Installers who wire offices and small data rooms end shielded four-pair cable in patch panels and wall plates, often dozens of ports in a day and in poor light. They need a shielded Cat6A keystone jack that one person can fit to the cable with no tool but cutters, redo after a mistake, and swap from behind while the neighbouring ports stay live. The cable's braid must be held and earthed by the jack. Some sites add an earth lead with a 2.8 x 0.8 mm push-on terminal.

It is a mid-priced product: reliability sells it, but it competes port by port. The maker is a connector manufacturer with tools kept for long runs. Assembly labour is short: no screws, no glue, and at most one soldering pass.

The panel fixes the nose at 14.5 x 16.2 mm. The panel's edge sits from 8.2 to 9.9 mm behind the socket face, between seats 19.6 mm apart.

| Target | Limit |
|---|---|
| Yearly volume | 1,000,000 |
| Width / depth / height, all included | 16 / 32 / 25 mm |
| Mass | 25 g |
| Cable jacket | 6 to 7.5 mm |
| Conductors | 26 to 23 AWG, 0.40 to 0.57 mm |
| Hand force to connect the wires | 100 N |
| Finger force to release from panel | 30 N |
| Socket | RJ45, IEC 60603-7-51 |
| Force on each plug blade | at least 0.98 N |
| Plug insertion | 30 N at most |
| Pull on a latched plug | 75 N |
| Transmission | Category 6A, 500 MHz |
| Power | PoE+, 0.3 A a contact |
| Test voltage | 1000 V between contacts, 1500 V to shield |
| Use | indoors, -10 to 60 °C |

# The design

**Two hundred newtons by hand**

The hardest line in the brief is connecting eight wires without a tool. I allow 25 N to push one wire into an insulation-displacing fork, so 200 N for all eight. A cap pushed straight home by the thumbs would need all of that, twice the limit. Pressing the wires one at a time needs a punch-down tool. So I want leverage, and the shield has to close round the cable anyway: two hinged jaws become both the rear of the shield and the press.

The jaws turn on axes 14.7 mm behind the face and 8.75 mm above and below the middle. Each pushes a wire cap forward with 100 N. Nearly shut, the cap's pad bears 2.75 mm from the hinge and the fingers press 8.4 mm from it, so the squeeze is 100 x 2.75 / 8.4 = 33 N. At 20 degrees open the cap's edge bears lower on the upper jaw's press wall, about 4.9 mm from the hinge, and the squeeze rises to about 60 N before friction.

The force should stay inside the shell. The forks stand on a circuit board. The board's lower half stands on a shoulder in the body and its upper half on the contact carrier, which reaches to the front wall. The jaws pull back on the body's hinge seats. Each upper hinge ear takes about 60 N, half of the cap's force and the squeeze together, on a 1.1 mm bar: 60 / 0.95 mm² = 63 MPa in shear. Bending beside the ear is still to be worked out. Separate hinge pins would add pieces, so the bars are cast on the jaws. They drop into open seats, which ribs and fingers on the plastic insert then shut. The lower bar is necked to 0.8 mm to leave those fingers thick enough to mould.

**Fitting the wires into the width**

Forks 2.1 mm wide need a pitch of 2.9 mm to leave plastic between them. Eight in a row would take 7 x 2.9 + 2.1 = 22.4 mm, against 16 allowed. Two rows of four take 10.8 mm and sit 5.5 mm above and below the axis. That gives a shell 19.5 mm high and leaves room for the panel latch on top.

The forks are 0.4 mm tinned phosphor bronze with a 0.33 mm slot. Soldering them after the contacts would mean a second soldering pass, so their tails are eye-of-needle press fits, 1.1 mm across in 1.0 mm plated holes.

**From plug to board**

I could stamp each contact and fork in one piece. But crosstalk at 500 MHz has to be cancelled with small capacitances, and in a stamping every correction is a new die. A 1.6 mm four-layer FR4 board carries them as printed plates that can be trimmed in the artwork. The contacts of pairs 1-2, 4-5 and 7-8 also cross behind their loops.

The contacts are 0.45 mm phosphor bronze, gold on the beam, looped at the front and preloaded on a comb. A 0.5 mm beam carries 0.3 / 0.225 mm² = 1.3 A/mm², so power does not size it; the spring force does. Loops 0.65 mm wide at the 1.02 mm pitch leave 0.37 mm between neighbours. The crossed tails step aside only 0.8 mm. A full pitch would bring their centres within 1.27 mm of pins 3 and 6, where 0.8 keeps 1.45 mm for the solder lands. Around the two lower outer fork tails the metal shoulder is scalloped to a 1.4 mm radius; the straight side would stand 1.1 mm from their centres.

The contact carrier is glass-filled PBT, because it goes through soldering.

**A shell that weighs little and still hinges**

The envelope filled with zinc would weigh about 55 g (8.2 cm³ x 6.7), so the shell must be thin-walled. Folded sheet would be light, but it leaves seams and makes poor hinge seats for 100 N a jaw. Hot-chamber zinc casting gives thin walls, panel hooks, seats and plug opening in one shot, and a million a year pays for dies with slides. Body, jaws and slider are all cast this way and nickel plated. The cores ask for 0.5 degrees of draft and the sliding joints for 0.1 mm of play.

The panel latch cannot be zinc. Pressing it down strains its root by well over 1 %, and cast zinc springs back from about 0.3 %. I mould it in one piece with the fork housing, in PC-ABS, which fills the thin walls and stays stiff in damp air and at 60 °C. The housing snaps into two side windows of the body.

A U-shaped spring of 0.2 mm stainless strip touches the plug's shell on both sides. Two rearward fingers bond the body to the lower jaw, so the shield does not depend on hinge play.

**Holding any cable from 6 to 7.5**

Fixed teeth in the two jaws would have to clear the 7.5 mm cable, and a 6 mm one would then lie 1.5 mm loose. A screwed saddle needs a screwdriver. So the lower jaw is a toothed cradle, and a toothed slider comes down through the upper jaw. The opening is 10 mm with the slider raised 3 mm, 7.0 mm flush and 5.8 mm with it sunk 1.2 mm, measured between the arches; the teeth reach in by about another millimetre from each side. I lay it out for 5.5 to 8.5 mm. The fixed throat ahead of it is 8.75 mm high.

A pawl of 0.25 mm hardened stainless clicks over ratchet teeth at 0.6 mm pitch. A friction fit would need no pawl, but it would creep open under the springy braid. A slider flush with the jaws could be raised only with a thin blade, so it has a lip for both thumbs, 14.5 mm wide and standing out 2.8 mm behind them. The pawl gives at an estimated 45 N, and the lip's overhang adds about 5 N of friction. The jaws lock by barbs on the upper jaw's sides, which slits free to spread 0.2 mm.

**Putting it together**

The contacts are pressed into the carrier, and the board goes on their tails and is soldered on its open rear. Forks go into the housing, then their tails into the board. The shield spring goes into the body, and the insert follows, stopping 5 mm short of home; then the wire cap is slid on. The lower jaw is hooked in open; pushing the insert home shuts its seats and snaps the housing into the windows. The pawl is pressed into the upper jaw, the latch is sprung up slightly, and the jaw is threaded over it. The slider goes in last.

**Check against the brief**

- Volume: the processes suit 1,000,000 a year. Cost: not costed; to be worked out before release.
- Width: met, 14.5 of 16 mm. Depth: 31.8 of 32 mm as drawn, over the earth tab and the slider's lip, but the slider's 0.15 mm of play leaves 0.05 mm for casting tolerance, so the lip must be shortened. Height: met, 22.6 mm over the latch and 22.75 mm with the slider raised, of 25 mm.
- Mass: about 20 g of 25 by estimate; the pieces' volumes must confirm it.
- Nose and panel seats: met, 14.5 x 16.2 mm, groove 8.2 to 9.9 mm, 19.6 mm across.
- Cable: met by geometry, 5.5 to 8.5 mm. Braid: clamped between cradle and slider; its hold and earthing are to be tested.
- Poor light: the cap needs colour marks, which aren't in the model yet.
- Conductors: to be tested. Wire over 0.45 mm sets the slots wider, so a reused jack takes the same gauge or thicker.
- Hand force: to be tested, about 60 N plus friction. The upper jaw's press wall is estimated at 240 MPa at its root, about where cast zinc yields, so it must be thickened there.
- Latch release: to be tested, estimated 21 N. Pressed fully to its stop it reaches about 1.9 % strain, a little past the 1.6 % that surely springs back, so a higher stop must shorten its travel.
- Swap from behind: to be tested beside live ports; the jack is no wider than its nose.
- Socket: the opening is 11.9 x 6.8 mm with eight contacts at 1.02 mm; conformity to be tested.
- Blade force: to be tested. The estimate is 0.98 N at the lowest blade, so there is no margin until the preload is raised, and 2.2 N at the highest, which costs gold wear.
- Plug insertion: to be tested, estimated 16 N.
- Plug pull: to be tested. The plug's latch bears on two cast shoulders, and the panel seat is estimated to hold 190 N.
- Category 6A: to be tested, and at risk. With extreme test plugs I expect up to 0.7 dB too little at 250 MHz until the plates, which aren't drawn yet, are trimmed.
- Power: to be tested for heating, chiefly in the board's thin tracks; the beam carries only 1.3 A/mm².
- Voltage: to be tested; the loops keep 0.37 mm from each other and 0.57 mm from the front wall. Wires must be cut flush: their ends then keep 8.6 - 7.9 = 0.7 mm from the jaws.
- Temperature: to be tested, chiefly on the latch.
- Earth lead: to be tested. A 2.8 x 0.8 mm tab ending flush with the jaws would be only 29 - 24.8 = 4.2 mm long, and a full-length receptacle would grip but not latch. So the tab runs on behind them and is 31.8 - 24.8 = 7 mm long, the usual length for its width, with a 1.2 mm hole for the receptacle's catch. Before release such a receptacle must be shown to latch astride the tab's 0.65 mm stem.
- Tools, screws, glue, soldering: met for a first fitting, with cutters only and one soldering pass. Redoing without a tool is to be tested: two thumbs under the slider's lip share 45 + 5 = 50 N, so 25 N each, where the brief allows a finger 30 N at the panel latch. The jaws must prove to open by bare hand too.
- Redoing: to be tested, estimated 50 N to raise the slider by its lip and 70 N to open the jaws.

The pawl is the other weak spot: its stress is estimated at 660 to 930 MPa, which only the hardened strip bears, and it needs samples.

design.py (build123d, millimetres) builds the pieces and their assembly, and ends with product, the parts list, where each made piece names the folder of its shop programs. Its other words: bodies: what moves as one, the first standing still; joins: how the copies of a body hold; joints: a tree, each at 0 in the pose drawn; after: joints that move first; holds_by: the pair that keeps a setting, or hand, or load; flexible: thin and springy; stops: copies that meet at the end of a range; order: each copy with the way it comes from, and how far; show: about six seconds of the product at work; stands: false if it is held, hung or bolted down; mounted: what a wall, door or bench holds; comes_out: pulls right out; bends: pressed aside as the other moves; part_of: the larger machine; limbs: a latch, tab or flap that bends as part of its piece; yearly: how many are made in a year; spec: the ratings, loads, sizes and flows of such a product; turn: leaves its place by turning; aside: pushed off its place meanwhile; tools: tool points with their payload.

FILE: design.py
"""Shielded Cat6A keystone jack, tool-free. The shell's origin is the middle of the face; y runs to the rear."""
from math import asin, atan2, cos, degrees, radians, sin, tan

from build123d import *


WIDTH, LENGTH, HEIGHT = 14.5, 29, 19.5
SIDE, TOP = WIDTH / 2, HEIGHT / 2
REAR = 31.8  # the earth tab and the slider's lip stand out behind the jaws
DRAFT, PLAY, EDGE_R, CORNER_R = 0.5, 0.1, 0.3, 1

# Body: keystone face, and the grooves that take the panel
FACE_Z, BODY_L = 16.2 / 2, 16.4
GROOVE_Y, GROOVE_W, GROOVE_SPAN, HOOK_H = 8.2, 1.7, 19.6, 1.1
STOP_Y = GROOVE_Y + GROOVE_W
HOOK_X, HOOK_Y, HOOK_LAND, STOP_X = (1.2, 4.25), 5.4, 0.9, 2.5  # fixed hooks and stop underneath
SLOPE, SLOPE_Z = 48, 5.7
RIDGE_X, RIDGE_Y, RIDGE_Z = 6.95, (10.75, 11.9), 8.8
LABEL, LABEL_Z, LABEL_DEPTH = (11.9, 4, 0.4), 5.3, 0.2
WINDOW_Y, WINDOW_Z = (12.8, 14.1), (-2.55, 2.15)

# Socket: RJ45 to IEC 60603-7
PORT_X, PORT_H, ROOF, LEAD_IN = 11.9 / 2, 6.8, 2.55, 0.2
FLOOR = ROOF - PORT_H
NOTCH_X, NOTCH_Z, KEY_X, KEY_Z, KEY_END = 6.3 / 2, ROOF - 8.5, 4 / 2, (-7.7, -7), 2.4
CATCH_Y, PLUG_STOP_Y, PLUG_STOP_Z, SHELF_T = 2.05, (8.3, 9.4), -3.05, 0.8
SPRING_GROOVE_Y, SPRING_GROOVE_Z = 0.8, (-2.35, 0.65)
FRONT_WALL, CHAMBER_X, CHAMBER_Z, SHOULDER_X = 1.2, 6.4, 7.1, 5.45  # room for the insert
SCALLOP_R = 1.4  # round the outer forks' lands, for 1500 V to the shield

# Hinges, alike above and below
PIVOT, BAR_R = Vector(14.7, 8.75), 0.55
EAR_R, EAR_X, EAR_RAKE = 0.65, 6.5, 52
KNUCKLE_X, KNUCKLE_Y, KNUCKLE_R = (5, 6.4), (14.85, 18.5), 0.6
BAR_FLAT, NECK_R, NECK_OFF, SEAT_R, SEAT_END = 0.3, 0.4, 0.35, 0.6, 17
OPEN, SNAP_IN = 100, 90  # the ears meet the ridges; the jaws go on at a right angle

# Jaws
JAW_Y, JAW_NOTCH_Y = BODY_L + PLAY, 18.9
JAW_INSIDE_X, JAW_INSIDE_Z = 6.35, 8.6
RAIL_X, RAIL_Y, RAIL_END = 4.85, 27.15, -7.2
SEAM = [(JAW_Y, 1.85), (17.3, 1.85), (RAIL_Y, -1.9)]
STEP_Y, STEP_Z = 25.7, -5.25
GRIPS, GRIP_W, GRIP_DEPTH, GRIP_DRAFT = [(20.9, 6), (23.1, 8.8)], 0.85, 0.25, 20
EYE_X, EYE_Z = (5.55, 6.6), (-4.6, -2.65)
PRESS_Y, WALL_X = 23.85, JAW_INSIDE_X + PLAY
HAUNCH_Y, HAUNCH_Z, HAUNCH_R = (21, 21.8), 8.1, 1  # the upper jaw's roof thickens behind the wires' ends
CROWN_Z = 4.3
LOBE_X, LOBE_Z, LOBE_END = 4.1, -1.4, 27.4
EARTH_X, EARTH_Y, EARTH_Z = 2.7, 24.8, -6.45
TAB_W, TAB_T, TAB_Z, TAB_STEM, TAB_LEAD = 2.8, 0.8, -8.9, 0.65, 0.4
TAB_HOLE, TAB_HOLE_Y = 1.2, REAR - 1.5  # for the receptacle's catch

# Lock: the upper jaw's sides hang free of its press wall and spread 0.2 over 12.5, at about 190 MPa. It shuts with 13 N and opens with 70 N
SLIT_X, SLIT_Z, SLIT_RISE, SLIT_R, LEG_Y = 4.9, 9.1, 12, 0.5, 25.85
LOCK_Z, LOCK_H, LOCK_RAKE, LOCK_RAMP = -3.7, 0.3, 25, 15  # barbs on the upper jaw, grooves in the cradle

# Cable clamp, for 5.5 to 8.5. The slider clicks down with 8 N, and 50 N under its lip raises it
CLAMP_X, CABLE_R, CABLE_Z, CRADLE_Z = RAIL_X - PLAY, 5, 0.55, -2.65
TOOTH_R, TOOTH_H = 0.45, 1.1
CRADLE_TEETH_PITCH, CRADLE_TEETH_Y, ARCH_TEETH_X = (2.6, 2), 27, (-2.1, 0, 2.1)
FLANGE_X, FLANGE_Y, SLIDER_END, ARCH_Z = 5.55, (25.8, 27), -0.2, -2.45
SINK, RAISED, LIFT = 1.2, 3, 8  # below flush for thin cable; on its stop tooth, open 10; about to come out
SLOT_X, SLOT_Y = 5.75, (25.65, RAIL_Y)
RECESS_X, RATCHET_Y = 3.4, 27.15
RATCHET_Z, RATCHET_PITCH, RATCHET_H, RATCHET_RAKE, RATCHET_TEETH, STOP_TOOTH = 2.9, 0.6, 0.25, 42, 11, (0.4, 0.8)
LIP_T = 1.6

# Springs; a run is a straight and the bend that follows it
PAWL_T, PAWL_R, SPRING_T, SPRING_R = 0.25, 0.75, 0.2, 0.8
PAWL_Y, PAWL_NECK_X, PAWL_LEAF_X, PAWL_LEAF_L, LANCE_L, LANCE_GAP = 24.6, 1.95, 3.2, 2.6, 1.3, 0.3
PAWL_WING_X, PAWL_WING_H, PAWL_FOOT, LEDGE_Y, LEDGE_Z = 4.2, 1.5, 5, 26.65, (8.2, 9.5)
PAWL_RUNS = [(TOP - PAWL_T - PAWL_R - PAWL_FOOT, -179), (1.6, 35), (1.05, 0)]  # drawn free: its tooth presses into the slider
SPUR_H, SPUR_L = 0.15, (0.2, 0.6)  # barbs that hold the pawl, forks and contacts
SHIELD_Z, SHIELD_RUNS = (-2.1, 0.4), [(0.48, -95.5), (4.7, 13.5), (1.7, 0)]  # drawn free: the arms press on the plug, and their tips stand off the grooves' floors
SHIELD_BAR_X, SHIELD_BAR_Z, SHIELD_FOOT_X = 4.9, (-2.6, -1.25), (3.8, 5.1)
BOND_Z, BOND_RUNS = (-4.1, -2.8), [(0.45, 90), (5.6, -25), (0.65, 70), (0.3, 0)]  # drawn free: two fingers press into the lower jaw

# Keystone latch
LATCH_X, LATCH_Z, LATCH_T, LATCH_SWING = 9.8 / 2, GROOVE_SPAN - FACE_Z, (1.2, 1.45), 10
LATCH_TIP, LATCH_TIP_R = 4.6, 0.25
LATCH_BACK_Y, LATCH_BACK_R, LATCH_ROOT_R = 17.05, 2.5, 0.6
LATCH_LAND, NOSE_X, BACKSTOP_X, BACKSTOP_END = 0.35, 2.1, (2.7, 3.7), 12.35
RIB_Y, RIB_Z, RIB_W = 12.9, 9.7, 1
DISH, DISH_RIM, DISH_TILT = (2.8, 5.6), (3.1, 7), 2.5

# Board and IDC housing
BOARD_X, BOARD_Z, BOARD_R, BOARD_Y, BOARD_T, TAIL_OUT = 5.9, 7, 0.5, 11.2, 1.6, 0.6
BOARD_BACK = BOARD_Y + BOARD_T
WALL, HOUSING_X, PLATE_Y, TOWER_END, TOWER_T = 1, 6.25, (17.2, 18.5), 22.2, 2.4
BARB_X, ARM_T, SKIRT_T = 6.8, 0.95, 1.2
FINGER_X, FINGER_Y, FINGER_T = (1.65, 4.4), (13.2, 15.4), (1.05, 1.5)  # tip and root
AXIS_Z = 10

# Forks to IEC 60352-4, for 26 to 23 AWG
IDC_PITCH, IDC_Z, IDC_W, IDC_T, IDC_L, IDC_R = 2.9, 5.5, 2.1, 0.4, 9.2, 0.15
IDC_SLOT, IDC_SLOT_L, IDC_MOUTH_L, WIRE_GAP = 0.33, 3.4, 0.9, 1.5
IDC_HOLE, NEEDLE_W, NEEDLE_EYE, NEEDLE_Y = 1, (0.5, 1.1, 0.85), 0.4, (-1.25, -0.45)  # press-fit tail to IEC 60352-5: tip, eye, neck
IDC_XS = [(i - 1.5) * IDC_PITCH for i in range(4)]
IDC_PLACES = [(x, z) for z in (IDC_Z, -IDC_Z) for x in IDC_XS]

# Contacts at the RJ45 pitch. Pairs 1-2, 4-5 and 7-8 cross behind the loop, which turns their crosstalk into 3-6 round
PITCH, CONTACT_W, LOOP_W, CONTACT_T, CONTACT_HOLE = 1.02, 0.5, 0.65, 0.45, 0.75
BEAM_TIP, BEAM_ANGLE, LOOP_Y, CROSS_Y, KNEE_Y = Vector(10, 0.6), 18, 2, (4.5, 5.5), 9.3
TAIL_STEP = 0.8  # short of a pitch: the lands keep the 0.36 of IEC 60603-7 from those of pins 3 and 6
HIGH, MIDDLE, LOW = (4.35, 1.5, TAIL_STEP), (3.6, 1.1, 0), (2.85, 1.1, -TAIL_STEP)  # tail's height, loop's radius, tail's step aside
CONTACT_PRELOAD = {HIGH: 2.8, MIDDLE: 1.9, LOW: 2.4}  # a free loop stands wider by so many degrees, and its tip presses on the comb
PIN_KINDS = [HIGH, LOW, MIDDLE, HIGH, LOW, MIDDLE, HIGH, LOW]
PIN_XS = [(i - 3.5) * PITCH for i in range(8)]
PIN_PLACES = [(x + step, z) for x, (z, _, step) in zip(PIN_XS, PIN_KINDS)]

# Carrier
CHEEK_X, CHEEK_Z, CHEEK_NOSE_X, CHEEK_NOSE_Z = (5.15, 6.25), (2.65, 6.95), 6, 6.5
COMB_X, COMB_Y, COMB_TOP, COMB_END = 5.3, (PLUG_STOP_Y[1] + SPRING_T, 10.55), 2.1, -2.9

# Wire cap
CAP_Y, CAP_HOLE_R, CAP_HOLE_Z, CAP_BEVEL = PRESS_Y - 2 * PLAY, 3.9, 2.9, 0.6
CAP_RIM_R, CAP_RIM_H, CAP_PAD_Z = 4.8, 0.3, 6
CAP_X, CAP_Z, CAP_T, CAP_KEY_X, CAP_KEY_W, WIRE_NOTCH, WIRE_SEAT_Y = 6.2, 7.9, 1.3, 5.1, 2, 1.3, 20.6
KEYHOLE_D, KEYHOLE_LIPS, KEYHOLE_MOUTH = 1.1, 0.8, 0.7  # for cores of 0.9 to 1.45


def front(y):
    """Sketch plane (x, z) at y; it extrudes toward the face."""
    return Plane.XZ.offset(-y)


def level(z):
    return Plane.XY.offset(z)


def span(u, v, mode=Mode.ADD):
    """Rectangle between two ranges; a single number u reaches from -u to u."""
    u = u if isinstance(u, tuple) else (-u, u)
    with Locations((sum(u) / 2, sum(v) / 2)):
        Rectangle(abs(u[1] - u[0]), abs(v[1] - v[0]), mode=mode)


def pair(u, v, mode=Mode.ADD):
    """A rectangle and its mirror image, left and right."""
    span(u, v, mode)
    span((-u[0], -u[1]), v, mode)


def outline(*points):
    with BuildLine() as line:
        Polyline(*points, close=True)
    face = Face(line.wire())
    add(face if face.normal_at().Z > 0 else -face)


def corner(sketch, u, v):
    return sketch.vertices().sort_by_distance((u, v))[0]


def lies_at(edge, x):
    return abs(abs(edge.center().X) - x) < 0.01


def polar(length, angle):
    return Vector(length, 0).rotate(Axis.Z, angle)


def slope_y(z):
    return BODY_L - (z - SLOPE_Z) / tan(radians(SLOPE))


def strip(start, heading, runs, thickness, radius):
    """Section of a formed strip, from its straights and bends."""
    with BuildLine() as path:
        at = Vector(start)
        for length, bend in runs:
            at = Line(at, at + polar(length, heading)) @ 1
            if bend:
                at = JernArc(at, polar(1, heading), radius + thickness / 2, bend) @ 1
                heading += bend
    trace(path.edges(), thickness)


def spur(x, y):
    """Barb on a stamping's edge at x, from y on; it is pressed in toward +y."""
    return [(x, y), (x + SPUR_H, y + SPUR_L[0]), (x, y + sum(SPUR_L))]


def make_body():
    with BuildPart() as body:
        with BuildSketch(Plane.YZ):
            outline((0, 0), (BODY_L, 0), (BODY_L, SLOPE_Z), (slope_y(FACE_Z), FACE_Z), (0, FACE_Z))
            mirror(about=Plane.XZ)
        extrude(amount=SIDE, both=True)
        fillet(body.edges().filter_by(Axis.Y) + body.edges().group_by(Axis.Y)[0], EDGE_R)
        # ridges, and the shelves that carry the hinge seats
        with BuildSketch(Plane.YZ):
            outline((RIDGE_Y[0], FACE_Z), (slope_y(FACE_Z), FACE_Z), (slope_y(RIDGE_Z), RIDGE_Z), (RIDGE_Y[1], RIDGE_Z))
            mirror(about=Plane.XZ)
        extrude(amount=RIDGE_X, both=True)
        chamfer([e for e in body.edges().filter_by(Axis.Y) if abs(e.center().Z) > RIDGE_Z - PLAY], LEAD_IN)
        with BuildSketch(front(SEAT_END)):
            span(KNUCKLE_X[1], (-RIDGE_Z, RIDGE_Z))
        extrude(amount=SEAT_END - RIDGE_Y[1])
        # knuckles: two beside the latch, three beside the fingers
        with BuildSketch(level(RIDGE_Z)) as tabs:
            pair(KNUCKLE_X, KNUCKLE_Y)
            fillet([corner(tabs, s * KNUCKLE_X[1], KNUCKLE_Y[1]) for s in (1, -1)], KNUCKLE_R)
        extrude(amount=TOP - RIDGE_Z)
        with BuildSketch(level(-TOP)):
            span(KNUCKLE_X[1], (KNUCKLE_Y[0], SEAT_END))
        extrude(amount=TOP - RIDGE_Z)
        with BuildSketch(level(-TOP)):
            pair((FINGER_X[0] - PLAY, FINGER_X[1] + PLAY), (PIVOT.X - WALL, LENGTH))
        extrude(amount=TOP - PIVOT.Y + NECK_OFF + NECK_R + PLAY, mode=Mode.SUBTRACT)
        with BuildSketch(Plane.YZ):
            SlotCenterPoint(PIVOT + polar(1, 180 - SLOPE), PIVOT, 2 * SEAT_R)
            mirror(about=Plane.XZ)
        extrude(amount=SIDE, both=True, mode=Mode.SUBTRACT)
        # fixed keystone hooks, and the stop behind the panel
        low = -FACE_Z - HOOK_H
        with BuildSketch(*[Plane.YZ.offset(x) for x in (HOOK_X[0], -HOOK_X[1])]):
            outline((HOOK_Y, -FACE_Z), (GROOVE_Y - HOOK_LAND, low), (GROOVE_Y, low), (GROOVE_Y, -FACE_Z))
        extrude(amount=HOOK_X[1] - HOOK_X[0])
        with BuildSketch(Plane.YZ):
            outline((STOP_Y, -FACE_Z), (STOP_Y, low), (RIDGE_Y[0], low), (RIDGE_Y[1], -RIDGE_Z), (RIDGE_Y[1], -FACE_Z))
        extrude(amount=STOP_X, both=True)
        # label recess and RJ45 opening
        with BuildSketch(front(LABEL_DEPTH)), Locations((0, LABEL_Z)):
            RectangleRounded(*LABEL)
        extrude(amount=LABEL_DEPTH, mode=Mode.SUBTRACT)
        with BuildSketch(front(0)):
            span(PORT_X, (FLOOR, ROOF))
            span(NOTCH_X, (NOTCH_Z, FLOOR))
        extrude(amount=-CATCH_Y, mode=Mode.SUBTRACT)
        with BuildSketch(Plane.YZ):
            outline((0, KEY_Z[0]), (KEY_END, KEY_Z[1]), (KEY_END, NOTCH_Z), (0, NOTCH_Z))
        extrude(amount=KEY_X, both=True, mode=Mode.SUBTRACT)
        chamfer(body.faces().sort_by(Axis.Y)[0].inner_wires().sort_by(Axis.Z)[0].edges().sort_by(Axis.Z)[1:], LEAD_IN)
        with BuildSketch(front(CATCH_Y)):
            span(PORT_X, (FLOOR, 0))
        extrude(amount=CATCH_Y - PLUG_STOP_Y[0], taper=DRAFT, mode=Mode.SUBTRACT)
        # cored from the rear: plug room, then insert chamber behind the board's shoulder
        for y, end, x, z in ((FRONT_WALL, BOARD_Y, PORT_X, (PLUG_STOP_Z, ROOF + WALL)), (BOARD_Y, KNUCKLE_Y[1], CHAMBER_X, (-CHAMBER_Z, CHAMBER_Z))):
            with BuildSketch(front(y)):
                span(x, z)
            extrude(amount=y - end, taper=-DRAFT, mode=Mode.SUBTRACT)
        # carrier pocket, spring grooves, latch channel, hollow under the floor, room for the tails and for the bonding fingers
        for end, x, z in ((FRONT_WALL, CHAMBER_X, (ROOF, CHAMBER_Z)), (SPRING_GROOVE_Y, CHAMBER_X, SPRING_GROOVE_Z),
                          (CATCH_Y, NOTCH_X + PLAY, (-CHAMBER_Z, 0)), (CATCH_Y, SHOULDER_X, (-CHAMBER_Z, FLOOR - SHELF_T)),
                          (PLUG_STOP_Y[1], SHOULDER_X, (-CHAMBER_Z, 0)), (PLUG_STOP_Y[1], CHAMBER_X, (BOND_Z[0] - EDGE_R, 0))):
            with BuildPart(mode=Mode.SUBTRACT) as core:
                with BuildSketch(front(BOARD_Y)):
                    span(x, z)
                extrude(amount=BOARD_Y - end, taper=DRAFT)
                if corners := [e for e in core.edges() if abs(e.center().Z) > -FLOOR and e.center().Y < BOARD_Y - PLAY]:
                    fillet(corners, EDGE_R)
        # the board's shoulder stands back from the lands of the two outer forks
        with BuildSketch(front(BOARD_Y)), Locations((IDC_XS[0], -IDC_Z), (IDC_XS[-1], -IDC_Z)):
            Circle(SCALLOP_R)
        extrude(amount=WALL, taper=4 * DRAFT, mode=Mode.SUBTRACT)
        with BuildSketch(Plane.YZ):
            span(WINDOW_Y, WINDOW_Z)
        extrude(amount=SIDE, both=True, mode=Mode.SUBTRACT)
    return body.part


def jaw_side(up, rear):
    """Side view of a jaw: ear, front edge and seam, then its own rear points."""
    nose = PIVOT + polar(EAR_R / sin(radians((EAR_RAKE + SLOPE) / 2)), 180 + (EAR_RAKE - SLOPE) / 2)
    ear = [(nose.X + (TOP - nose.Y) / tan(radians(EAR_RAKE)), TOP), (nose.X, nose.Y), (JAW_Y, nose.Y - (JAW_Y - nose.X) * tan(radians(SLOPE)))]
    with BuildSketch() as side:
        outline(*[(y, up * z) for y, z in ear], *SEAM[:2], *rear)
        fillet(corner(side, nose.X, up * nose.Y), EAR_R)
        fillet(corner(side, *rear[-1]), CORNER_R)
    return Plane.YZ * side.sketch


def jaw_features(up):
    """What both jaws have: hollow, hinge notch, grip grooves and hinge bar."""
    with BuildPart() as hollow:
        with BuildSketch(level(up * JAW_INSIDE_Z)):
            span(JAW_INSIDE_X, (0, PRESS_Y))
        extrude(amount=-up * HEIGHT, taper=-DRAFT)
        fillet(hollow.edges(), EDGE_R)
        with BuildSketch(level(up * TOP)):
            span(EAR_X, (0, JAW_NOTCH_Y))
        extrude(amount=-up * HEIGHT, taper=-DRAFT)
    add(hollow.part, mode=Mode.SUBTRACT)
    with BuildSketch(level(up * TOP)) as grips:
        for y, length in GRIPS:
            with Locations((0, y)):
                SlotOverall(length, GRIP_W)
    extrude(grips.sketch, -up * GRIP_DEPTH, taper=GRIP_DRAFT, mode=Mode.SUBTRACT)
    with BuildSketch(Plane.YZ) as bar, Locations((PIVOT.X, up * PIVOT.Y)):
        Circle(BAR_R)
    extrude(bar.sketch, SIDE - EDGE_R, both=True)


def barb(play=0):
    """Section of the lock's barb on the rail's inner face: raked catch, land, lead-in."""
    crest = RAIL_X - LOCK_H - play
    return [(RAIL_X, LOCK_Z + LOCK_H * tan(radians(LOCK_RAKE))), (crest, LOCK_Z - play * tan(radians(LOCK_RAKE))),
            (crest, LOCK_Z - LEAD_IN - play), (RAIL_X, LOCK_Z - LEAD_IN - play - (LOCK_H + play) / tan(radians(LOCK_RAMP)))]


def slider_slot():
    with BuildPart() as slot:
        with BuildSketch(level(TOP)) as plan:
            span(SLOT_X, SLOT_Y)
            fillet(plan.vertices(), EDGE_R)
        extrude(amount=SLIDER_END - SINK - TOP, taper=DRAFT)
    return slot.part

def make_upper_jaw():
    with BuildPart() as jaw:
        extrude(jaw_side(1, [SEAM[2], (RAIL_Y + PLAY / 2, RAIL_END), (LENGTH, RAIL_END), (LENGTH, TOP)]), SIDE, both=True)
        # two rails, and the T-slot of the slider with its end ledges
        with BuildSketch(front(LENGTH)):
            span(RAIL_X, (-TOP, TOP))
        extrude(amount=LENGTH - FLANGE_Y[1], mode=Mode.SUBTRACT)
        add(slider_slot(), mode=Mode.SUBTRACT)
        fillet(jaw.edges().group_by(Axis.Z)[0].filter_by(Axis.Y), CORNER_R)
        rim = [e for e in jaw.edges() if e.center().Y > LENGTH - CORNER_R / 2 or e.center().Z > TOP - PLAY]
        fillet([e for e in rim if lies_at(e, SIDE) or lies_at(e, RAIL_X) or e.center().Z < RAIL_END + CORNER_R], EDGE_R)
        jaw_features(1)
        # the press wall hangs from the roof alone; a haunch over the cap's bevel carries its root
        with BuildSketch(Plane.YZ) as haunch:
            outline((HAUNCH_Y[0], JAW_INSIDE_Z), (HAUNCH_Y[1], HAUNCH_Z), (PRESS_Y, HAUNCH_Z), (PRESS_Y + PLAY, CROWN_Z), (PAWL_Y, JAW_INSIDE_Z))
            fillet(corner(haunch, PRESS_Y, HAUNCH_Z), HAUNCH_R)
        extrude(amount=WALL_X, both=True)
        # a flat on the bar gives the latch its travel
        with BuildSketch(level(PIVOT.Y + BAR_FLAT)):
            span(LATCH_X + PLAY, (0, BODY_L))
        extrude(amount=BAR_R, mode=Mode.SUBTRACT)
        # the cable's arch in the press wall, between two lobes that press the cap
        for y, crown in ((PAWL_Y, TOP), (JAW_NOTCH_Y, CROWN_Z)):
            with BuildSketch(front(RAIL_Y)):
                SlotCenterPoint((0, -TOP), (0, CABLE_Z), 2 * RAIL_X)
                span(LOBE_X, (-TOP, crown), Mode.INTERSECT)
            extrude(amount=RAIL_Y - y, mode=Mode.SUBTRACT)
        with BuildSketch(front(RAIL_Y)):
            span(RAIL_X, (-TOP, -LOBE_Z))
        extrude(amount=RAIL_Y - JAW_NOTCH_Y, mode=Mode.SUBTRACT)
        # lock: slits free the sides and thin the roof toward the slot's corner; the legs under the slot carry the barbs
        with BuildPart(mode=Mode.SUBTRACT) as slits:
            with BuildSketch(level(JAW_INSIDE_Z)) as plan:
                pair((SLIT_X, JAW_INSIDE_X), (JAW_NOTCH_Y, FLANGE_Y[1] - PLAY))
            extrude(plan.sketch, SLIT_Z - JAW_INSIDE_Z, taper=DRAFT)
            extrude(plan.sketch, -HEIGHT, taper=-DRAFT)
            split(bisect_by=Plane((0, SLOT_Y[0], SLIT_Z)).rotated((SLIT_RISE, 0, 0)), keep=Keep.BOTTOM)
            fillet([e for e in slits.edges() if e.center().Z > 0 and abs(e.tangent_at().Y) > 0.5], SLIT_R)
        with BuildSketch(front(RAIL_Y + PLAY)):
            outline((RAIL_X, SLIDER_END - SINK), *barb(), (EYE_X[0], barb()[-1][1]), (EYE_X[0], SLIDER_END - SINK))
            mirror(about=Plane.YZ)
        extrude(amount=RAIL_Y + PLAY - LEG_Y)
        # T-slot of the pawl, ledges that take the thrust of its leaf, and the notch for its curl
        for x, y in ((PAWL_WING_X + PLAY / 2, PAWL_Y + PAWL_T + PLAY / 2), (RECESS_X, FLANGE_Y[1])):
            with BuildSketch(level(LEDGE_Z[0])):
                span(x, (PAWL_Y, y))
            extrude(amount=-LEDGE_Z[0], taper=-DRAFT, mode=Mode.SUBTRACT)
        with BuildSketch(level(LEDGE_Z[0])):
            span(RECESS_X - PLAY, (SLOT_Y[0] - PLAY, LEDGE_Y))
        extrude(amount=LEDGE_Z[1] - LEDGE_Z[0])
        with BuildSketch(level(LEDGE_Z[0])):
            span(PAWL_NECK_X + LANCE_GAP, (PAWL_Y, FLANGE_Y[1]))
        extrude(amount=TOP - LEDGE_Z[0], mode=Mode.SUBTRACT)
        with BuildSketch(front(LENGTH)):
            pair(EYE_X, EYE_Z)
        extrude(amount=LENGTH - RAIL_Y, mode=Mode.SUBTRACT)
    return jaw.part


def make_lower_jaw():
    shoulder = Vector(SEAM[2]) + (Vector(SEAM[1]) - Vector(SEAM[2])).normalized() * PLAY
    with BuildPart() as jaw:
        extrude(jaw_side(-1, [(shoulder.X, shoulder.Y), (shoulder.X, STEP_Z), (STEP_Y, STEP_Z), (STEP_Y, -TOP)]), SIDE, both=True)
        fillet([e for e in jaw.edges() if lies_at(e, SIDE) and e.center().Z < STEP_Z - PLAY and e.center().Y > JAW_Y], EDGE_R)
        with BuildSketch(front(LENGTH)):
            span(WALL_X, (STEP_Z, TOP))
        extrude(amount=LENGTH - JAW_NOTCH_Y, mode=Mode.SUBTRACT)
        # cradle block, and the two lobes that press the cap
        with BuildPart() as block:
            with BuildSketch(Plane.YZ) as side:
                span((PRESS_Y, LENGTH), (-TOP, CRADLE_Z))
                fillet(corner(side, LENGTH, -TOP), CORNER_R)
            extrude(amount=CLAMP_X, both=True)
            fillet([e for e in block.edges() if lies_at(e, CLAMP_X) and e.center().Y > STEP_Y and e.center().Z < CRADLE_Z - PLAY], EDGE_R)
        with BuildSketch(front(LENGTH)), Locations((0, CABLE_Z)):
            Circle(CABLE_R)
        extrude(amount=LENGTH - JAW_NOTCH_Y, mode=Mode.SUBTRACT)
        fillet(jaw.edges().group_by(Axis.Y)[-1].filter_by(GeomType.CIRCLE), LEAD_IN)
        with BuildSketch(*[Plane.YZ.offset(x) for x in (LOBE_X, -CLAMP_X)]) as lobe:
            outline((PRESS_Y, CRADLE_Z), (PRESS_Y, LOBE_Z), (LOBE_END, CRADLE_Z + EDGE_R), (LOBE_END, CRADLE_Z))
            fillet(corner(lobe, PRESS_Y, LOBE_Z), 2 * EDGE_R)
        extrude(amount=CLAMP_X - LOBE_X)
        with Locations((0, CRADLE_TEETH_Y, CABLE_Z - CABLE_R)), GridLocations(*CRADLE_TEETH_PITCH, 2, 2):
            Cone(TOOTH_R, PLAY, TOOTH_H + PLAY, align=(Align.CENTER, Align.CENTER, Align.MIN))
        jaw_features(-1)
        # the bar is necked where it rides on the fingers
        for off, radius, mode in ((0, SEAT_R, Mode.SUBTRACT), (NECK_OFF, NECK_R, Mode.ADD)):
            with BuildSketch(*[Plane.YZ.offset(x - PLAY / 2) for x in (FINGER_X[0], -FINGER_X[1])]):
                with Locations(Vector(PIVOT.X, -PIVOT.Y) + polar(off, 90 + OPEN / 2)):
                    Circle(radius)
            extrude(amount=FINGER_X[1] - FINGER_X[0] + PLAY, mode=mode)
        # earth tab on its stem
        with BuildSketch(front(LENGTH)):
            span(EARTH_X, (-TOP - WALL, EARTH_Z))
            span(TAB_W / 2, (TAB_Z, TAB_Z + TAB_T), Mode.SUBTRACT)
            span(TAB_STEM / 2, (TAB_Z, EARTH_Z), Mode.SUBTRACT)
        extrude(amount=LENGTH - EARTH_Y, taper=DRAFT, mode=Mode.SUBTRACT)
        with BuildSketch(front(REAR)):
            span(TAB_W / 2, (TAB_Z, TAB_Z + TAB_T))
        extrude(amount=REAR - LENGTH)
        with BuildSketch(level(TAB_Z)), Locations((0, TAB_HOLE_Y)):
            Circle(TAB_HOLE / 2)
        extrude(amount=TAB_T, mode=Mode.SUBTRACT)
        chamfer([e for e in jaw.edges().filter_by(Axis.Z).group_by(Axis.Y)[-1] if lies_at(e, TAB_W / 2)], TAB_LEAD)
        # grooves into which the upper jaw's barbs click; they run out at the rear
        with BuildSketch(front(LENGTH)):
            outline(*barb(PLAY))
            mirror(about=Plane.YZ)
        extrude(amount=LENGTH - STEP_Y, mode=Mode.SUBTRACT)
    return jaw.part


def make_slider():
    with BuildPart() as slider:
        with BuildSketch(level(SLIDER_END)):
            span(CLAMP_X, (FLANGE_Y[0], LENGTH))
            span(FLANGE_X, FLANGE_Y)
            span(RECESS_X, (0, RATCHET_Y), Mode.SUBTRACT)
        extrude(amount=TOP - SLIDER_END)
        # ratchet: the raked teeth hold the cable and give to a firm pull; the lowest is square, and stops the slider
        with BuildSketch(Plane.YZ):
            outline((RATCHET_Y, RATCHET_Z - STOP_TOOTH[1]), (RATCHET_Y, RATCHET_Z), (RATCHET_Y - STOP_TOOTH[0], RATCHET_Z))
            for i in range(1, RATCHET_TEETH + 1):
                z = RATCHET_Z + i * RATCHET_PITCH
                outline((RATCHET_Y, z - RATCHET_PITCH), (RATCHET_Y, z), (RATCHET_Y - RATCHET_H, z - RATCHET_H * tan(radians(RATCHET_RAKE))))
        extrude(amount=RECESS_X, both=True)
        with BuildSketch(front(LENGTH)), Locations((0, ARCH_Z)):
            Circle(CABLE_R)
        extrude(amount=LENGTH - FLANGE_Y[0], mode=Mode.SUBTRACT)
        with Locations(*[(x, (RATCHET_Y + LENGTH) / 2, ARCH_Z + (CABLE_R**2 - x**2) ** 0.5 + EDGE_R) for x in ARCH_TEETH_X]):
            Cone(PLAY, TOOTH_R, TOOTH_H + PLAY, align=(Align.CENTER, Align.CENTER, Align.MAX))
        # lip under which two thumbs raise the slider; its wings pass behind the upper jaw's rails
        with BuildSketch(level(TOP)):
            span(CLAMP_X, (LENGTH, LENGTH + WALL))
        extrude(amount=-LIP_T)
        with BuildPart() as lip:
            with BuildSketch(level(TOP)):
                span(SIDE, (LENGTH + PLAY, REAR))
            extrude(amount=-LIP_T)
            fillet(lip.edges().filter_by(Axis.Y) + lip.edges().group_by(Axis.Y)[-1], EDGE_R)
    return slider.part


def make_pawl():
    """Origin: the middle of its foot, on the face that lies against the jaw."""
    shoulder = LEDGE_Z[0] - PAWL_FOOT
    with BuildPart() as pawl:
        with BuildSketch(Plane.YZ):
            strip((PAWL_T / 2, 0), 90, [PAWL_RUNS[0], (PAWL_LEAF_L, 0)], PAWL_T, PAWL_R)
        extrude(amount=PAWL_WING_X, both=True)
        with BuildSketch(front(PAWL_T)):
            outline(*spur(PAWL_WING_X, LEAD_IN))
            mirror(about=Plane.YZ)
        extrude(amount=PAWL_T)
        # the neck springs from the wings up; the lanced leaf seats under the ledges and works as a strut
        with BuildSketch(front(0)):
            pair((PAWL_NECK_X, SIDE), (PAWL_WING_H, TOP))
        extrude(amount=-PAWL_R, mode=Mode.SUBTRACT)
        with BuildSketch(front(PAWL_R)):
            pair((PAWL_LEAF_X, SIDE), (-TOP, TOP))
            pair((PAWL_NECK_X, SIDE), (shoulder, TOP))
            span(PAWL_NECK_X + LANCE_GAP, (-TOP, PAWL_RUNS[0][0] - PAWL_LEAF_L + LANCE_L))
        extrude(amount=-WIDTH, mode=Mode.SUBTRACT)
        with BuildSketch(Plane.YZ):
            strip((PAWL_T / 2, 0), 90, PAWL_RUNS, PAWL_T, PAWL_R)
        extrude(amount=PAWL_NECK_X, both=True)
    return pawl.part


def make_housing():
    hook_z, under = LATCH_Z + HOOK_H, [LATCH_Z - t for t in LATCH_T]
    tip, crest = Vector(LATCH_TIP, under[0]), Vector(GROOVE_Y - LATCH_LAND, hook_z)
    foot = tip + (crest - tip) * LATCH_T[0] / (hook_z - under[0])
    with BuildPart() as housing:
        # keystone latch: arm, nose hooks, back stops, thumb dish
        with BuildSketch(Plane.YZ) as arm:
            with BuildLine():
                Polyline((PLATE_Y[1], TOP), (PLATE_Y[1], 0), (PLATE_Y[0], 0), (PLATE_Y[0], under[1]), tip, foot, (LATCH_BACK_Y, LATCH_Z))
                RadiusArc((LATCH_BACK_Y, LATCH_Z), (PLATE_Y[1], TOP), LATCH_BACK_R)
            make_face()
            fillet(corner(arm, tip.X, tip.Y), LATCH_TIP_R)
            fillet(corner(arm, PLATE_Y[0], under[1]), LATCH_ROOT_R)
        extrude(amount=LATCH_X, both=True)
        with BuildSketch(*[Plane.YZ.offset(x) for x in (NOSE_X, -LATCH_X)]):
            outline(foot, crest, (GROOVE_Y, hook_z), (GROOVE_Y, LATCH_Z))
        extrude(amount=LATCH_X - NOSE_X)
        with BuildSketch(Plane.YZ):
            outline((STOP_Y, LATCH_Z), (STOP_Y, hook_z), (STOP_Y + LATCH_LAND, hook_z), (BACKSTOP_END, LATCH_Z))
        extrude(amount=LATCH_X, both=True)
        with BuildSketch(level(LATCH_Z)):
            outline((BACKSTOP_X[0], STOP_Y), (BACKSTOP_X[1], BACKSTOP_END), (-BACKSTOP_X[1], BACKSTOP_END), (-BACKSTOP_X[0], STOP_Y))
        extrude(amount=HOOK_H, mode=Mode.SUBTRACT)
        for size, lift in ((DISH, 0), (DISH_RIM, EDGE_R)):
            with BuildSketch(Plane((0, LATCH_BACK_Y, LATCH_Z + 0.01)).rotated((DISH_TILT, 0, 0)).offset(lift)):
                Ellipse(*size)
        loft(mode=Mode.SUBTRACT)
        # plate; ribs above and fingers below shut the knuckles
        with BuildSketch(front(PLATE_Y[1])):
            span(HOUSING_X, (-AXIS_Z, BOARD_Z))
            pair((SHOULDER_X, SIDE), (BOND_Z[0] - LEAD_IN, BOND_Z[1] + LEAD_IN), Mode.SUBTRACT)
        extrude(amount=PLATE_Y[1] - PLATE_Y[0])
        with BuildSketch(front(PLATE_Y[0])):
            span(RIB_W / 2, (RIB_Z, under[0] + PLAY))
            pair((LATCH_X - RIB_W, LATCH_X), (RIB_Z, under[0] + PLAY))
        extrude(amount=PLATE_Y[0] - RIB_Y, taper=DRAFT)
        for end, thickness in zip(FINGER_Y, FINGER_T):
            with BuildSketch(level(-AXIS_Z)) as fingers:
                pair(FINGER_X, (end, PLATE_Y[0]))
                fillet(fingers.vertices().group_by(Axis.Y)[0], CORNER_R)
            extrude(amount=thickness)
        # two walls that bear on the board, and two snap arms
        with BuildSketch(front(PLATE_Y[0])):
            span(HOUSING_X, (BOARD_Z - SKIRT_T, BOARD_Z))
            mirror(about=Plane.XZ)
        extrude(amount=PLATE_Y[0] - BOARD_BACK, taper=DRAFT)
        arm_y, catch_y, lean = WINDOW_Y[0] + PLAY, WINDOW_Y[1] - 2 * PLAY, PLAY / 2
        with BuildSketch(level(WINDOW_Z[0] + PLAY)):
            outline((HOUSING_X, PLATE_Y[0]), (HOUSING_X + lean, catch_y), (BARB_X, catch_y), (BARB_X, catch_y - LEAD_IN), (HOUSING_X, arm_y),
                    (HOUSING_X - ARM_T + lean, arm_y), (HOUSING_X - ARM_T, PLATE_Y[0]))
            mirror(about=Plane.YZ)
        extrude(amount=WINDOW_Z[1] - WINDOW_Z[0] - 2 * PLAY)
        # towers with wire gaps and fork grooves, and the cap's key
        with BuildSketch(front(PLATE_Y[1])):
            span(CAP_X, (IDC_Z - TOWER_T / 2, IDC_Z + TOWER_T / 2))
            mirror(about=Plane.XZ)
            span((CAP_KEY_X, HOUSING_X), (-CAP_KEY_W / 2, CAP_KEY_W / 2))
        extrude(amount=PLATE_Y[1] - TOWER_END, taper=DRAFT)
        for size in ((WIRE_GAP, TOWER_T + WALL), (IDC_W + PLAY, IDC_T + PLAY)):
            with BuildSketch(front(PLATE_Y[1])), Locations(*IDC_PLACES):
                Rectangle(*size)
            extrude(amount=PLATE_Y[1] - TOWER_END, taper=-DRAFT, mode=Mode.SUBTRACT)
        with BuildSketch(front(PLATE_Y[1])), Locations(*IDC_PLACES):
            Rectangle(IDC_W + PLAY, IDC_T + PLAY)
        extrude(amount=PLATE_Y[1] - PLATE_Y[0], mode=Mode.SUBTRACT)
    return housing.part


def keyholes():
    """Notches in the cap's outer ribs: each wire clicks in behind two lips"""
    with BuildSketch() as notches:
        with Locations(*[(x, WIRE_SEAT_Y - CAP_Y - KEYHOLE_D / 2) for x in IDC_XS]):
            Circle(KEYHOLE_D / 2)
            Rectangle(KEYHOLE_LIPS, KEYHOLE_D, align=(Align.CENTER, Align.MAX))
        with Locations(*[(x, PLATE_Y[1] - CAP_Y) for x in IDC_XS]):
            Trapezoid(WIRE_GAP, KEYHOLE_MOUTH, degrees(atan2(KEYHOLE_MOUTH, (WIRE_GAP - KEYHOLE_LIPS) / 2)), align=(Align.CENTER, Align.MIN))
    return notches.sketch


def make_cap():
    """Origin: the middle of its back."""
    tower = (IDC_Z - TOWER_T / 2 - PLAY, IDC_Z + TOWER_T / 2 + PLAY)
    depth, seat = CAP_Y - PLATE_Y[1], CAP_Y - WIRE_SEAT_Y
    with BuildPart() as cap:
        with BuildSketch(front(0)):
            span(CAP_X, (-CAP_Z, CAP_Z))
        extrude(amount=CAP_T)
        # sleeve with the key's groove, and two outer ribs
        with BuildSketch(front(-CAP_T)):
            span(CAP_X, (0, tower[0]))
            span(CAP_X, (tower[1], CAP_Z))
            mirror(about=Plane.XZ)
            span((CAP_KEY_X - PLAY, CAP_X), (-CAP_KEY_W / 2 - PLAY, CAP_KEY_W / 2 + PLAY), Mode.SUBTRACT)
        extrude(amount=depth - CAP_T, taper=DRAFT)
        with BuildSketch(front(0)):
            Circle(CAP_HOLE_R)
            span(CAP_X, (-CAP_HOLE_Z, CAP_HOLE_Z), Mode.INTERSECT)
        extrude(amount=depth, taper=-DRAFT, mode=Mode.SUBTRACT)
        chamfer(cap.edges().group_by(Axis.Y)[-1].filter_by_position(Axis.X, -CAP_X + PLAY, CAP_X - PLAY), CAP_BEVEL)
        # the jaws bear on two pads; between them the back is sunk round the hole's rim
        with BuildSketch(front(0)):
            span(CAP_X, (-CAP_PAD_Z, CAP_PAD_Z))
            Circle(CAP_RIM_R, mode=Mode.SUBTRACT)
        extrude(amount=CAP_RIM_H, mode=Mode.SUBTRACT)
        # stuffers on both sides of each fork, room for the pairs to fan out, and the sleeve's notches
        with BuildSketch(front(-CAP_T)), Locations(*IDC_PLACES):
            Rectangle(WIRE_NOTCH - PLAY, TOWER_T + WALL)
            Rectangle(WIRE_NOTCH, IDC_T + 3 * PLAY, mode=Mode.SUBTRACT)
        extrude(amount=seat - CAP_T, taper=DRAFT)
        with BuildSketch(front(-seat)):
            span(IDC_XS[-1] + WIRE_NOTCH / 2, (-CAP_HOLE_Z - PLAY, CAP_HOLE_Z + PLAY))
            with GridLocations(IDC_PITCH, 0, len(IDC_XS), 1):
                Rectangle(WIRE_NOTCH, 2 * IDC_Z)
        extrude(amount=depth - seat, taper=-DRAFT, mode=Mode.SUBTRACT)
        extrude(keyholes(), TOP, both=True, mode=Mode.SUBTRACT)
    return cap.part


def idc_outline():
    """Right half of a fork, from the tail's tip to the floor of the slot."""
    tip, eye, neck = [w / 2 for w in NEEDLE_W]
    return [(tip, -BOARD_T - TAIL_OUT), *[(eye, y) for y in NEEDLE_Y], (neck, 0), (IDC_W / 2, 0), *spur(IDC_W / 2, PLATE_Y[0] + EDGE_R - BOARD_BACK),
            (IDC_W / 2, IDC_L), (WIRE_GAP / 2, IDC_L), (IDC_SLOT / 2, IDC_L - IDC_MOUTH_L), (IDC_SLOT / 2, IDC_L - IDC_SLOT_L)]


def make_idc():
    """Origin: the middle of the shoulder that stands on the board."""
    with BuildPart() as idc:
        with BuildSketch() as fork:
            outline(*idc_outline(), *[(-x, y) for x, y in reversed(idc_outline())])
            fillet(fork.vertices().filter_by_position(Axis.Y, -PLAY, IDC_L - IDC_MOUTH_L - PLAY), IDC_R)
            with Locations((0, sum(NEEDLE_Y) / 2)):
                SlotCenterToCenter(NEEDLE_Y[1] - NEEDLE_Y[0], NEEDLE_EYE, 90, mode=Mode.SUBTRACT)
        extrude(amount=IDC_T / 2, both=True)
    return idc.part


def contact_runs(tail_z, radius):
    """From the tail forward: knee, climb and loop, beam. A plug's blade, 5.89 to 6.15 high, lifts it anywhere between the catch and the stop."""
    middle, angle = radius + CONTACT_T / 2, radians(BEAM_ANGLE)
    beam = (BEAM_TIP.X - LOOP_Y - middle * (1 - sin(angle))) / cos(angle)
    reach = BEAM_TIP + polar(beam, 180 - BEAM_ANGLE) + polar(middle, 90 - BEAM_ANGLE) - Vector(KNEE_Y, tail_z + middle)
    skew = asin(2 * middle / reach.length)
    climb = degrees(atan2(reach.Y, -reach.X) + skew)
    return [(BOARD_BACK + TAIL_OUT - KNEE_Y, -climb), (reach.length * cos(skew), 180 + climb - BEAM_ANGLE), (beam, 0)]


def contact_plan(step):
    """(y, middle, half width) from the tail's point to the loop: barb, shoulder and crossover by a whole pitch."""
    tail, half, wide, jog = BOARD_BACK + TAIL_OUT, CONTACT_W / 2, LOOP_W / 2, step * (PITCH / TAIL_STEP - 1)
    return [(tail, 0, half / 2), (tail - EDGE_R, 0, half), *[(y, 0, x) for x, y in reversed(spur(half, COMB_Y[0] + LEAD_IN))],
            (COMB_Y[0], 0, half), (KNEE_Y, jog, wide), (CROSS_Y[1], jog, wide), (CROSS_Y[0], -step, wide)]

def make_contact(tail_z, radius, step):
    """Origin: in the jack's face, in line with the tail."""
    runs, plan = contact_runs(tail_z, radius), [*contact_plan(step), (0, -step, LOOP_W / 2)]
    with BuildPart() as contact:
        with BuildSketch(Plane.YZ):
            strip((BOARD_BACK + TAIL_OUT, 0), 180, runs[:2], CONTACT_T, radius)
        extrude(amount=2 * PITCH, both=True)
        with BuildSketch():
            outline(*[(x + half, y) for y, x, half in plan], *[(x - half, y) for y, x, half in reversed(plan)])
        extrude(amount=TOP, both=True, mode=Mode.INTERSECT)
        with BuildSketch(Plane.YZ.offset(-step)):
            strip(BEAM_TIP - Vector(0, tail_z), 180 - BEAM_ANGLE, runs[2:], CONTACT_T, radius)
        extrude(amount=CONTACT_W / 2, both=True)
    return contact.part


def make_high_contact():
    return make_contact(*HIGH)


def make_middle_contact():
    return make_contact(*MIDDLE)


def make_low_contact():
    return make_contact(*LOW)


def make_carrier():
    ledge = BEAM_TIP.Y - CONTACT_T / 2 * cos(radians(BEAM_ANGLE))
    with BuildPart() as carrier:
        # cheeks that fill the body's pocket, and the wall that backs the board
        with BuildSketch(front(BOARD_Y)) as cheeks:
            pair(CHEEK_X, CHEEK_Z)
            chamfer([corner(cheeks, s * CHEEK_X[1], CHEEK_Z[1]) for s in (1, -1)], LEAD_IN)
        extrude(amount=BOARD_Y - FRONT_WALL, taper=DRAFT)
        # the cheeks' noses are bevelled to clear the pocket's round corners
        with BuildSketch(front(FRONT_WALL)):
            span(CHEEK_NOSE_X, (0, CHEEK_NOSE_Z))
        extrude(amount=FRONT_WALL - BOARD_Y, taper=-45, mode=Mode.INTERSECT)
        with BuildSketch(front(BOARD_Y)):
            span(COMB_X, (COMB_END, CHEEK_Z[1]))
        extrude(amount=BOARD_Y - COMB_Y[0], taper=DRAFT)
        # comb: the beams' tips are preloaded on the floors of its slots
        with BuildSketch(front(COMB_Y[0])), Locations(*[(x, ledge) for x in PIN_XS]):
            Rectangle(CONTACT_W + PLAY, COMB_TOP - ledge, align=(Align.CENTER, Align.MIN))
        extrude(amount=COMB_Y[0] - COMB_Y[1], mode=Mode.SUBTRACT)
        # seats for the contacts' barbed tails, and room for the upper forks' tips
        with BuildSketch(front(BOARD_Y)):
            with Locations(*PIN_PLACES):
                Rectangle(CONTACT_W + PLAY / 2, CONTACT_T - PLAY / 2)
            with Locations(*[(x, IDC_Z) for x in IDC_XS]):
                Circle(IDC_HOLE / 2)
        extrude(amount=BOARD_Y - COMB_Y[0], mode=Mode.SUBTRACT)
    return carrier.part


def make_shield_spring():
    """Origin: on the front of the cross bar, at the height of the jack's axis."""
    with BuildPart() as spring:
        with BuildSketch(front(0)):
            span(SHIELD_FOOT_X[1], SHIELD_BAR_Z)
            pair(SHIELD_FOOT_X, (BOND_Z[0], SHIELD_BAR_Z[0]))
        extrude(amount=-SPRING_T)
        # two arms reach forward to the plug's shell, two fingers rearward across the seam
        for (low, high), runs in ((SHIELD_Z, SHIELD_RUNS), (BOND_Z, BOND_RUNS)):
            with BuildSketch(level(low)):
                strip((SHIELD_BAR_X, SPRING_T / 2), 0, runs, SPRING_T, SPRING_R)
                mirror(about=Plane.YZ)
            extrude(amount=high - low)
    return spring.part


def make_board():
    with BuildPart() as board:
        with BuildSketch():
            RectangleRounded(2 * BOARD_X, 2 * BOARD_Z, BOARD_R)
            with Locations(*PIN_PLACES):
                Circle(CONTACT_HOLE / 2, mode=Mode.SUBTRACT)
            with Locations(*IDC_PLACES):
                Circle(IDC_HOLE / 2, mode=Mode.SUBTRACT)
        extrude(amount=BOARD_T)
    return board.part


if __name__ == "__main__":
    idc, high, middle, low = make_idc(), make_high_contact(), make_middle_contact(), make_low_contact()
    assembly = Compound(children=[
        Location((0, 0, AXIS_Z)) * make_body(),  # Body-1
        Location((0, 0, AXIS_Z)) * make_upper_jaw(),  # Upper jaw-1
        Location((0, 0, AXIS_Z)) * make_lower_jaw(),  # Lower jaw-1
        Location((0, 0, AXIS_Z)) * make_slider(),  # Slider-1
        Location((0, PAWL_Y, AXIS_Z + PAWL_FOOT)) * make_pawl(),  # Pawl spring-1
        Location((0, 0, AXIS_Z)) * make_housing(),  # IDC housing-1
        Location((0, CAP_Y, AXIS_Z)) * make_cap(),  # Wire cap-1
        Location((0, 0, AXIS_Z)) * make_carrier(),  # Contact carrier-1
        Location((0, PLUG_STOP_Y[1], AXIS_Z)) * make_shield_spring(),  # Shield spring-1
        Location((0, BOARD_BACK, AXIS_Z), (90, 0, 0)) * make_board(),  # Board-1
        *[Location((x, BOARD_BACK, AXIS_Z + z)) * idc for x, z in IDC_PLACES],  # IDC
        *[Location((x, 0, AXIS_Z + z)) * high for x, z in PIN_PLACES[0::3]],  # High contact
        *[Location((x, 0, AXIS_Z + z)) * low for x, z in PIN_PLACES[1::3]],  # Low contact
        *[Location((x, 0, AXIS_Z + z)) * middle for x, z in PIN_PLACES[2::3]],  # Middle contact
    ])

IDCS = [f"IDC-{i}" for i in range(1, 9)]
CONTACTS = [f"{kind} contact-{i}" for kind, count in (("High", 3), ("Low", 3), ("Middle", 2)) for i in range(1, count + 1)]
INSERT = ["Contact carrier-1", "Board-1", "IDC housing-1", "Wire cap-1", *IDCS, *CONTACTS]
UPPER_AT, LOWER_AT = [0, PIVOT.X, AXIS_Z + PIVOT.Y], [0, PIVOT.X, AXIS_Z - PIVOT.Y]
RISE = polar(0.9, 180 - SLOPE)  # out of the seat, onto the ridge
CLOSING = [(32, 2.6), (20, 1.2), (10, 0.5), (0, 0)]  # the jaws' angle, and how far the cap has still to go

product = {
    "name": "Shielded Cat6A keystone jack",
    "yearly": 1000000,
    "pieces": {
        "Body": {"folder": "body", "material": "zinc", "finish": "nickel"},  # all four castings are ZP5
        "Upper jaw": {"folder": "upper_jaw", "material": "zinc", "finish": "nickel"},
        "Lower jaw": {"folder": "lower_jaw", "material": "zinc", "finish": "nickel"},
        "Slider": {"folder": "slider", "material": "zinc", "finish": "nickel"},
        "Pawl spring": {"folder": "pawl", "material": "stainless steel 420", "finish": "stainless steel", "flexible": True},
        "IDC housing": {"folder": "housing", "material": "PC-ABS V0", "finish": "white plastic"},
        "Wire cap": {"folder": "cap", "material": "PC V0", "finish": "white plastic"},
        "Contact carrier": {"folder": "carrier", "material": "PBT-GF30 V0", "finish": "black plastic"},
        "Shield spring": {"folder": "shield_spring", "material": "stainless spring steel 301", "finish": "stainless steel", "flexible": True},
        "Board": {"folder": "board", "material": "FR4", "finish": "black plastic"},  # black solder mask
        "IDC": {"folder": "idc", "material": "phosphor bronze", "finish": "tin"},
        "High contact": {"folder": "high_contact", "material": "phosphor bronze", "finish": "gold", "flexible": True},  # all contacts are C5210, extra hard
        "Middle contact": {"folder": "middle_contact", "material": "phosphor bronze", "finish": "gold", "flexible": True},
        "Low contact": {"folder": "low_contact", "material": "phosphor bronze", "finish": "gold", "flexible": True},
    },
    "bodies": {"shell": ["Body-1"], "upper": ["Upper jaw-1", "Pawl spring-1"], "lower": ["Lower jaw-1"], "clamp": ["Slider-1"], "cap": ["Wire cap-1"]},
    "joins": [["IDC housing-1", "Body-1", "snap"], ["Pawl spring-1", "Upper jaw-1", "press"],
              *[[c, seat, "press"] for c in IDCS for seat in ("IDC housing-1", "Board-1")],
              *[[c, "Contact carrier-1", "press"] for c in CONTACTS], *[[c, "Board-1", "solder"] for c in CONTACTS]],
    "joints": [
        {"name": "upper jaw", "type": "hinge", "on": "shell", "moves": "upper", "at": UPPER_AT, "axis": [1, 0, 0], "range": [0, OPEN],
         "holds_by": ["Upper jaw-1", "Lower jaw-1"]},  # shut, the jaws snap together and are prised apart; open, they swing free
        {"name": "lower jaw", "type": "hinge", "on": "shell", "moves": "lower", "at": LOWER_AT, "axis": [-1, 0, 0], "range": [0, OPEN],
         "after": {"upper jaw": OPEN}, "holds_by": ["Lower jaw-1", "Upper jaw-1"]},
        {"name": "slider", "type": "slide", "on": "upper", "moves": "clamp", "at": [0, FLANGE_Y[1], AXIS_Z + TOP], "axis": [0, 0, 1], "range": [-SINK, LIFT],
         "comes_out": True, "holds_by": ["Pawl spring-1", "Slider-1"]},  # it passes its stop tooth only with the pawl held off
        {"name": "wire cap", "type": "slide", "on": "shell", "moves": "cap", "at": [0, PRESS_Y, AXIS_Z], "axis": [0, 1, 0], "range": [0, LIFT],
         "after": {"upper jaw": OPEN, "lower jaw": OPEN}, "comes_out": True},
    ],
    "limbs": [{"name": "latch", "of": "IDC housing-1", "box": [[-SIDE, 0, RIDGE_Z], [SIDE, JAW_NOTCH_Y, LATCH_Z + 2 * HOOK_H]],
               "at": [0, sum(PLATE_Y) / 2, AXIS_Z + RIDGE_Z], "axis": [1, 0, 0], "range": [0, LATCH_SWING]}],
    "bends": [["Pawl spring-1", "Slider-1"], ["Shield spring-1", "Lower jaw-1"]],
    "stops": [{"joint": "slider", "at": -SINK, "between": ["Slider-1", "Upper jaw-1"]},
              {"joint": "wire cap", "at": 0, "between": ["Wire cap-1", "IDC housing-1"]},
              {"joint": "upper jaw", "at": 0, "between": ["Upper jaw-1", "Lower jaw-1"]},
              {"joint": "upper jaw", "at": OPEN, "between": ["Upper jaw-1", "Body-1"]},
              {"joint": "lower jaw", "at": OPEN, "between": ["Lower jaw-1", "Body-1"]}],
    "order": [
        {"put": ["Body-1"]},
        {"put": ["Shield spring-1"], "from": [0, 1, 0], "travel": 18},
        {"group": "forks", "steps": [{"put": ["IDC housing-1"]}, {"put": IDCS, "from": [0, -1, 0], "travel": 18}]},
        {"group": "insert", "steps": [
            {"put": ["Contact carrier-1"]},
            {"put": CONTACTS, "from": [0, -1, 0], "travel": 14},  # the crossed pairs are nested first, and all go in at one stroke
            {"put": ["Board-1"], "from": [0, 1, 0], "travel": 4},  # soldered on its open rear; the forks are only pressed in
            {"put": ["@forks"], "from": [0, 1, 0], "travel": 10}]},
        {"put": ["@insert"], "from": [0, 1, 0], "travel": 19},
        {"put": ["Wire cap-1"], "from": [0, 1, 0], "travel": 6},
        # the lower jaw is hooked on open while the insert stands short of home; pushed home, its fingers shut the knuckles
        {"put": ["Lower jaw-1"], "turn": {"at": LOWER_AT, "axis": [-1, 0, 0], "angle": SNAP_IN}, "path": [[0, RISE.X, -RISE.Y], [0, 0, -6]],
         "aside": {c: [0, 5, 0] for c in INSERT}},
        {"group": "lid", "steps": [{"put": ["Upper jaw-1"]}, {"put": ["Pawl spring-1"], "from": [0, 0, -1], "travel": 18}]},
        {"put": ["@lid"], "turn": {"at": UPPER_AT, "axis": [1, 0, 0], "angle": SNAP_IN}, "path": [[0, RISE.X, RISE.Y], [0, -12, 0], [0, 0, 6]],
         "aside": {"latch": [0, 0, 0.4]}},
        {"put": ["Slider-1"], "from": [0, 0, 1], "travel": 12},
    ],
    "show": [{"move": {"upper jaw": OPEN}, "seconds": 0.6}, {"move": {"slider": RAISED}, "seconds": 0.6}, {"move": {"lower jaw": OPEN}, "seconds": 0.6},
             {"move": {"wire cap": LIFT}, "seconds": 0.6}, {"move": {"wire cap": CLOSING[0][1]}, "seconds": 0.6},
             *[{"move": {"upper jaw": angle, "lower jaw": angle, "wire cap": out}, "seconds": 0.4, "steady": True} for angle, out in CLOSING],
             {"move": {"slider": 0}, "seconds": 0.7}, {"move": {"latch": LATCH_SWING}, "seconds": 0.4}, {"move": {"latch": 0}, "seconds": 0.3}],
    "stands": False, "mounted": ["Body-1"], "part_of": "patch panel",
    "spec": {"size": [WIDTH, REAR, AXIS_Z + LATCH_Z + HOOK_H], "grams": 20,
             "mates": [["Body-1", "keystone jack"], ["Body-1", "RJ45 jack"]],
             "swap": {"pull": [0, 1, 0], "grip": "Upper jaw-1", "release": "latch", "tools": False},  # both jaws are gripped together
             "amps": {"High contact-1": 0.3, "Middle contact-1": 0.3, "Low contact-1": 0.3, "IDC-1": 0.3},
             "volts": 54, "watts": 30,  # PoE+ passes through; the jack itself uses none
             # a pull on the plug, and eight wires of 25 N each against the two jaws
             "loads": [{"on": "Body-1", "newtons": 75, "way": [0, -1, 0], "at": [NOTCH_X, CATCH_Y, AXIS_Z + NOTCH_Z]},
                       {"on": "Upper jaw-1", "newtons": 100, "way": [0, 1, 0], "at": [0, PRESS_Y, AXIS_Z + CAP_PAD_Z]},
                       {"on": "Lower jaw-1", "newtons": 100, "way": [0, 1, 0], "at": [0, PRESS_Y, AXIS_Z - CAP_PAD_Z]}]},
}
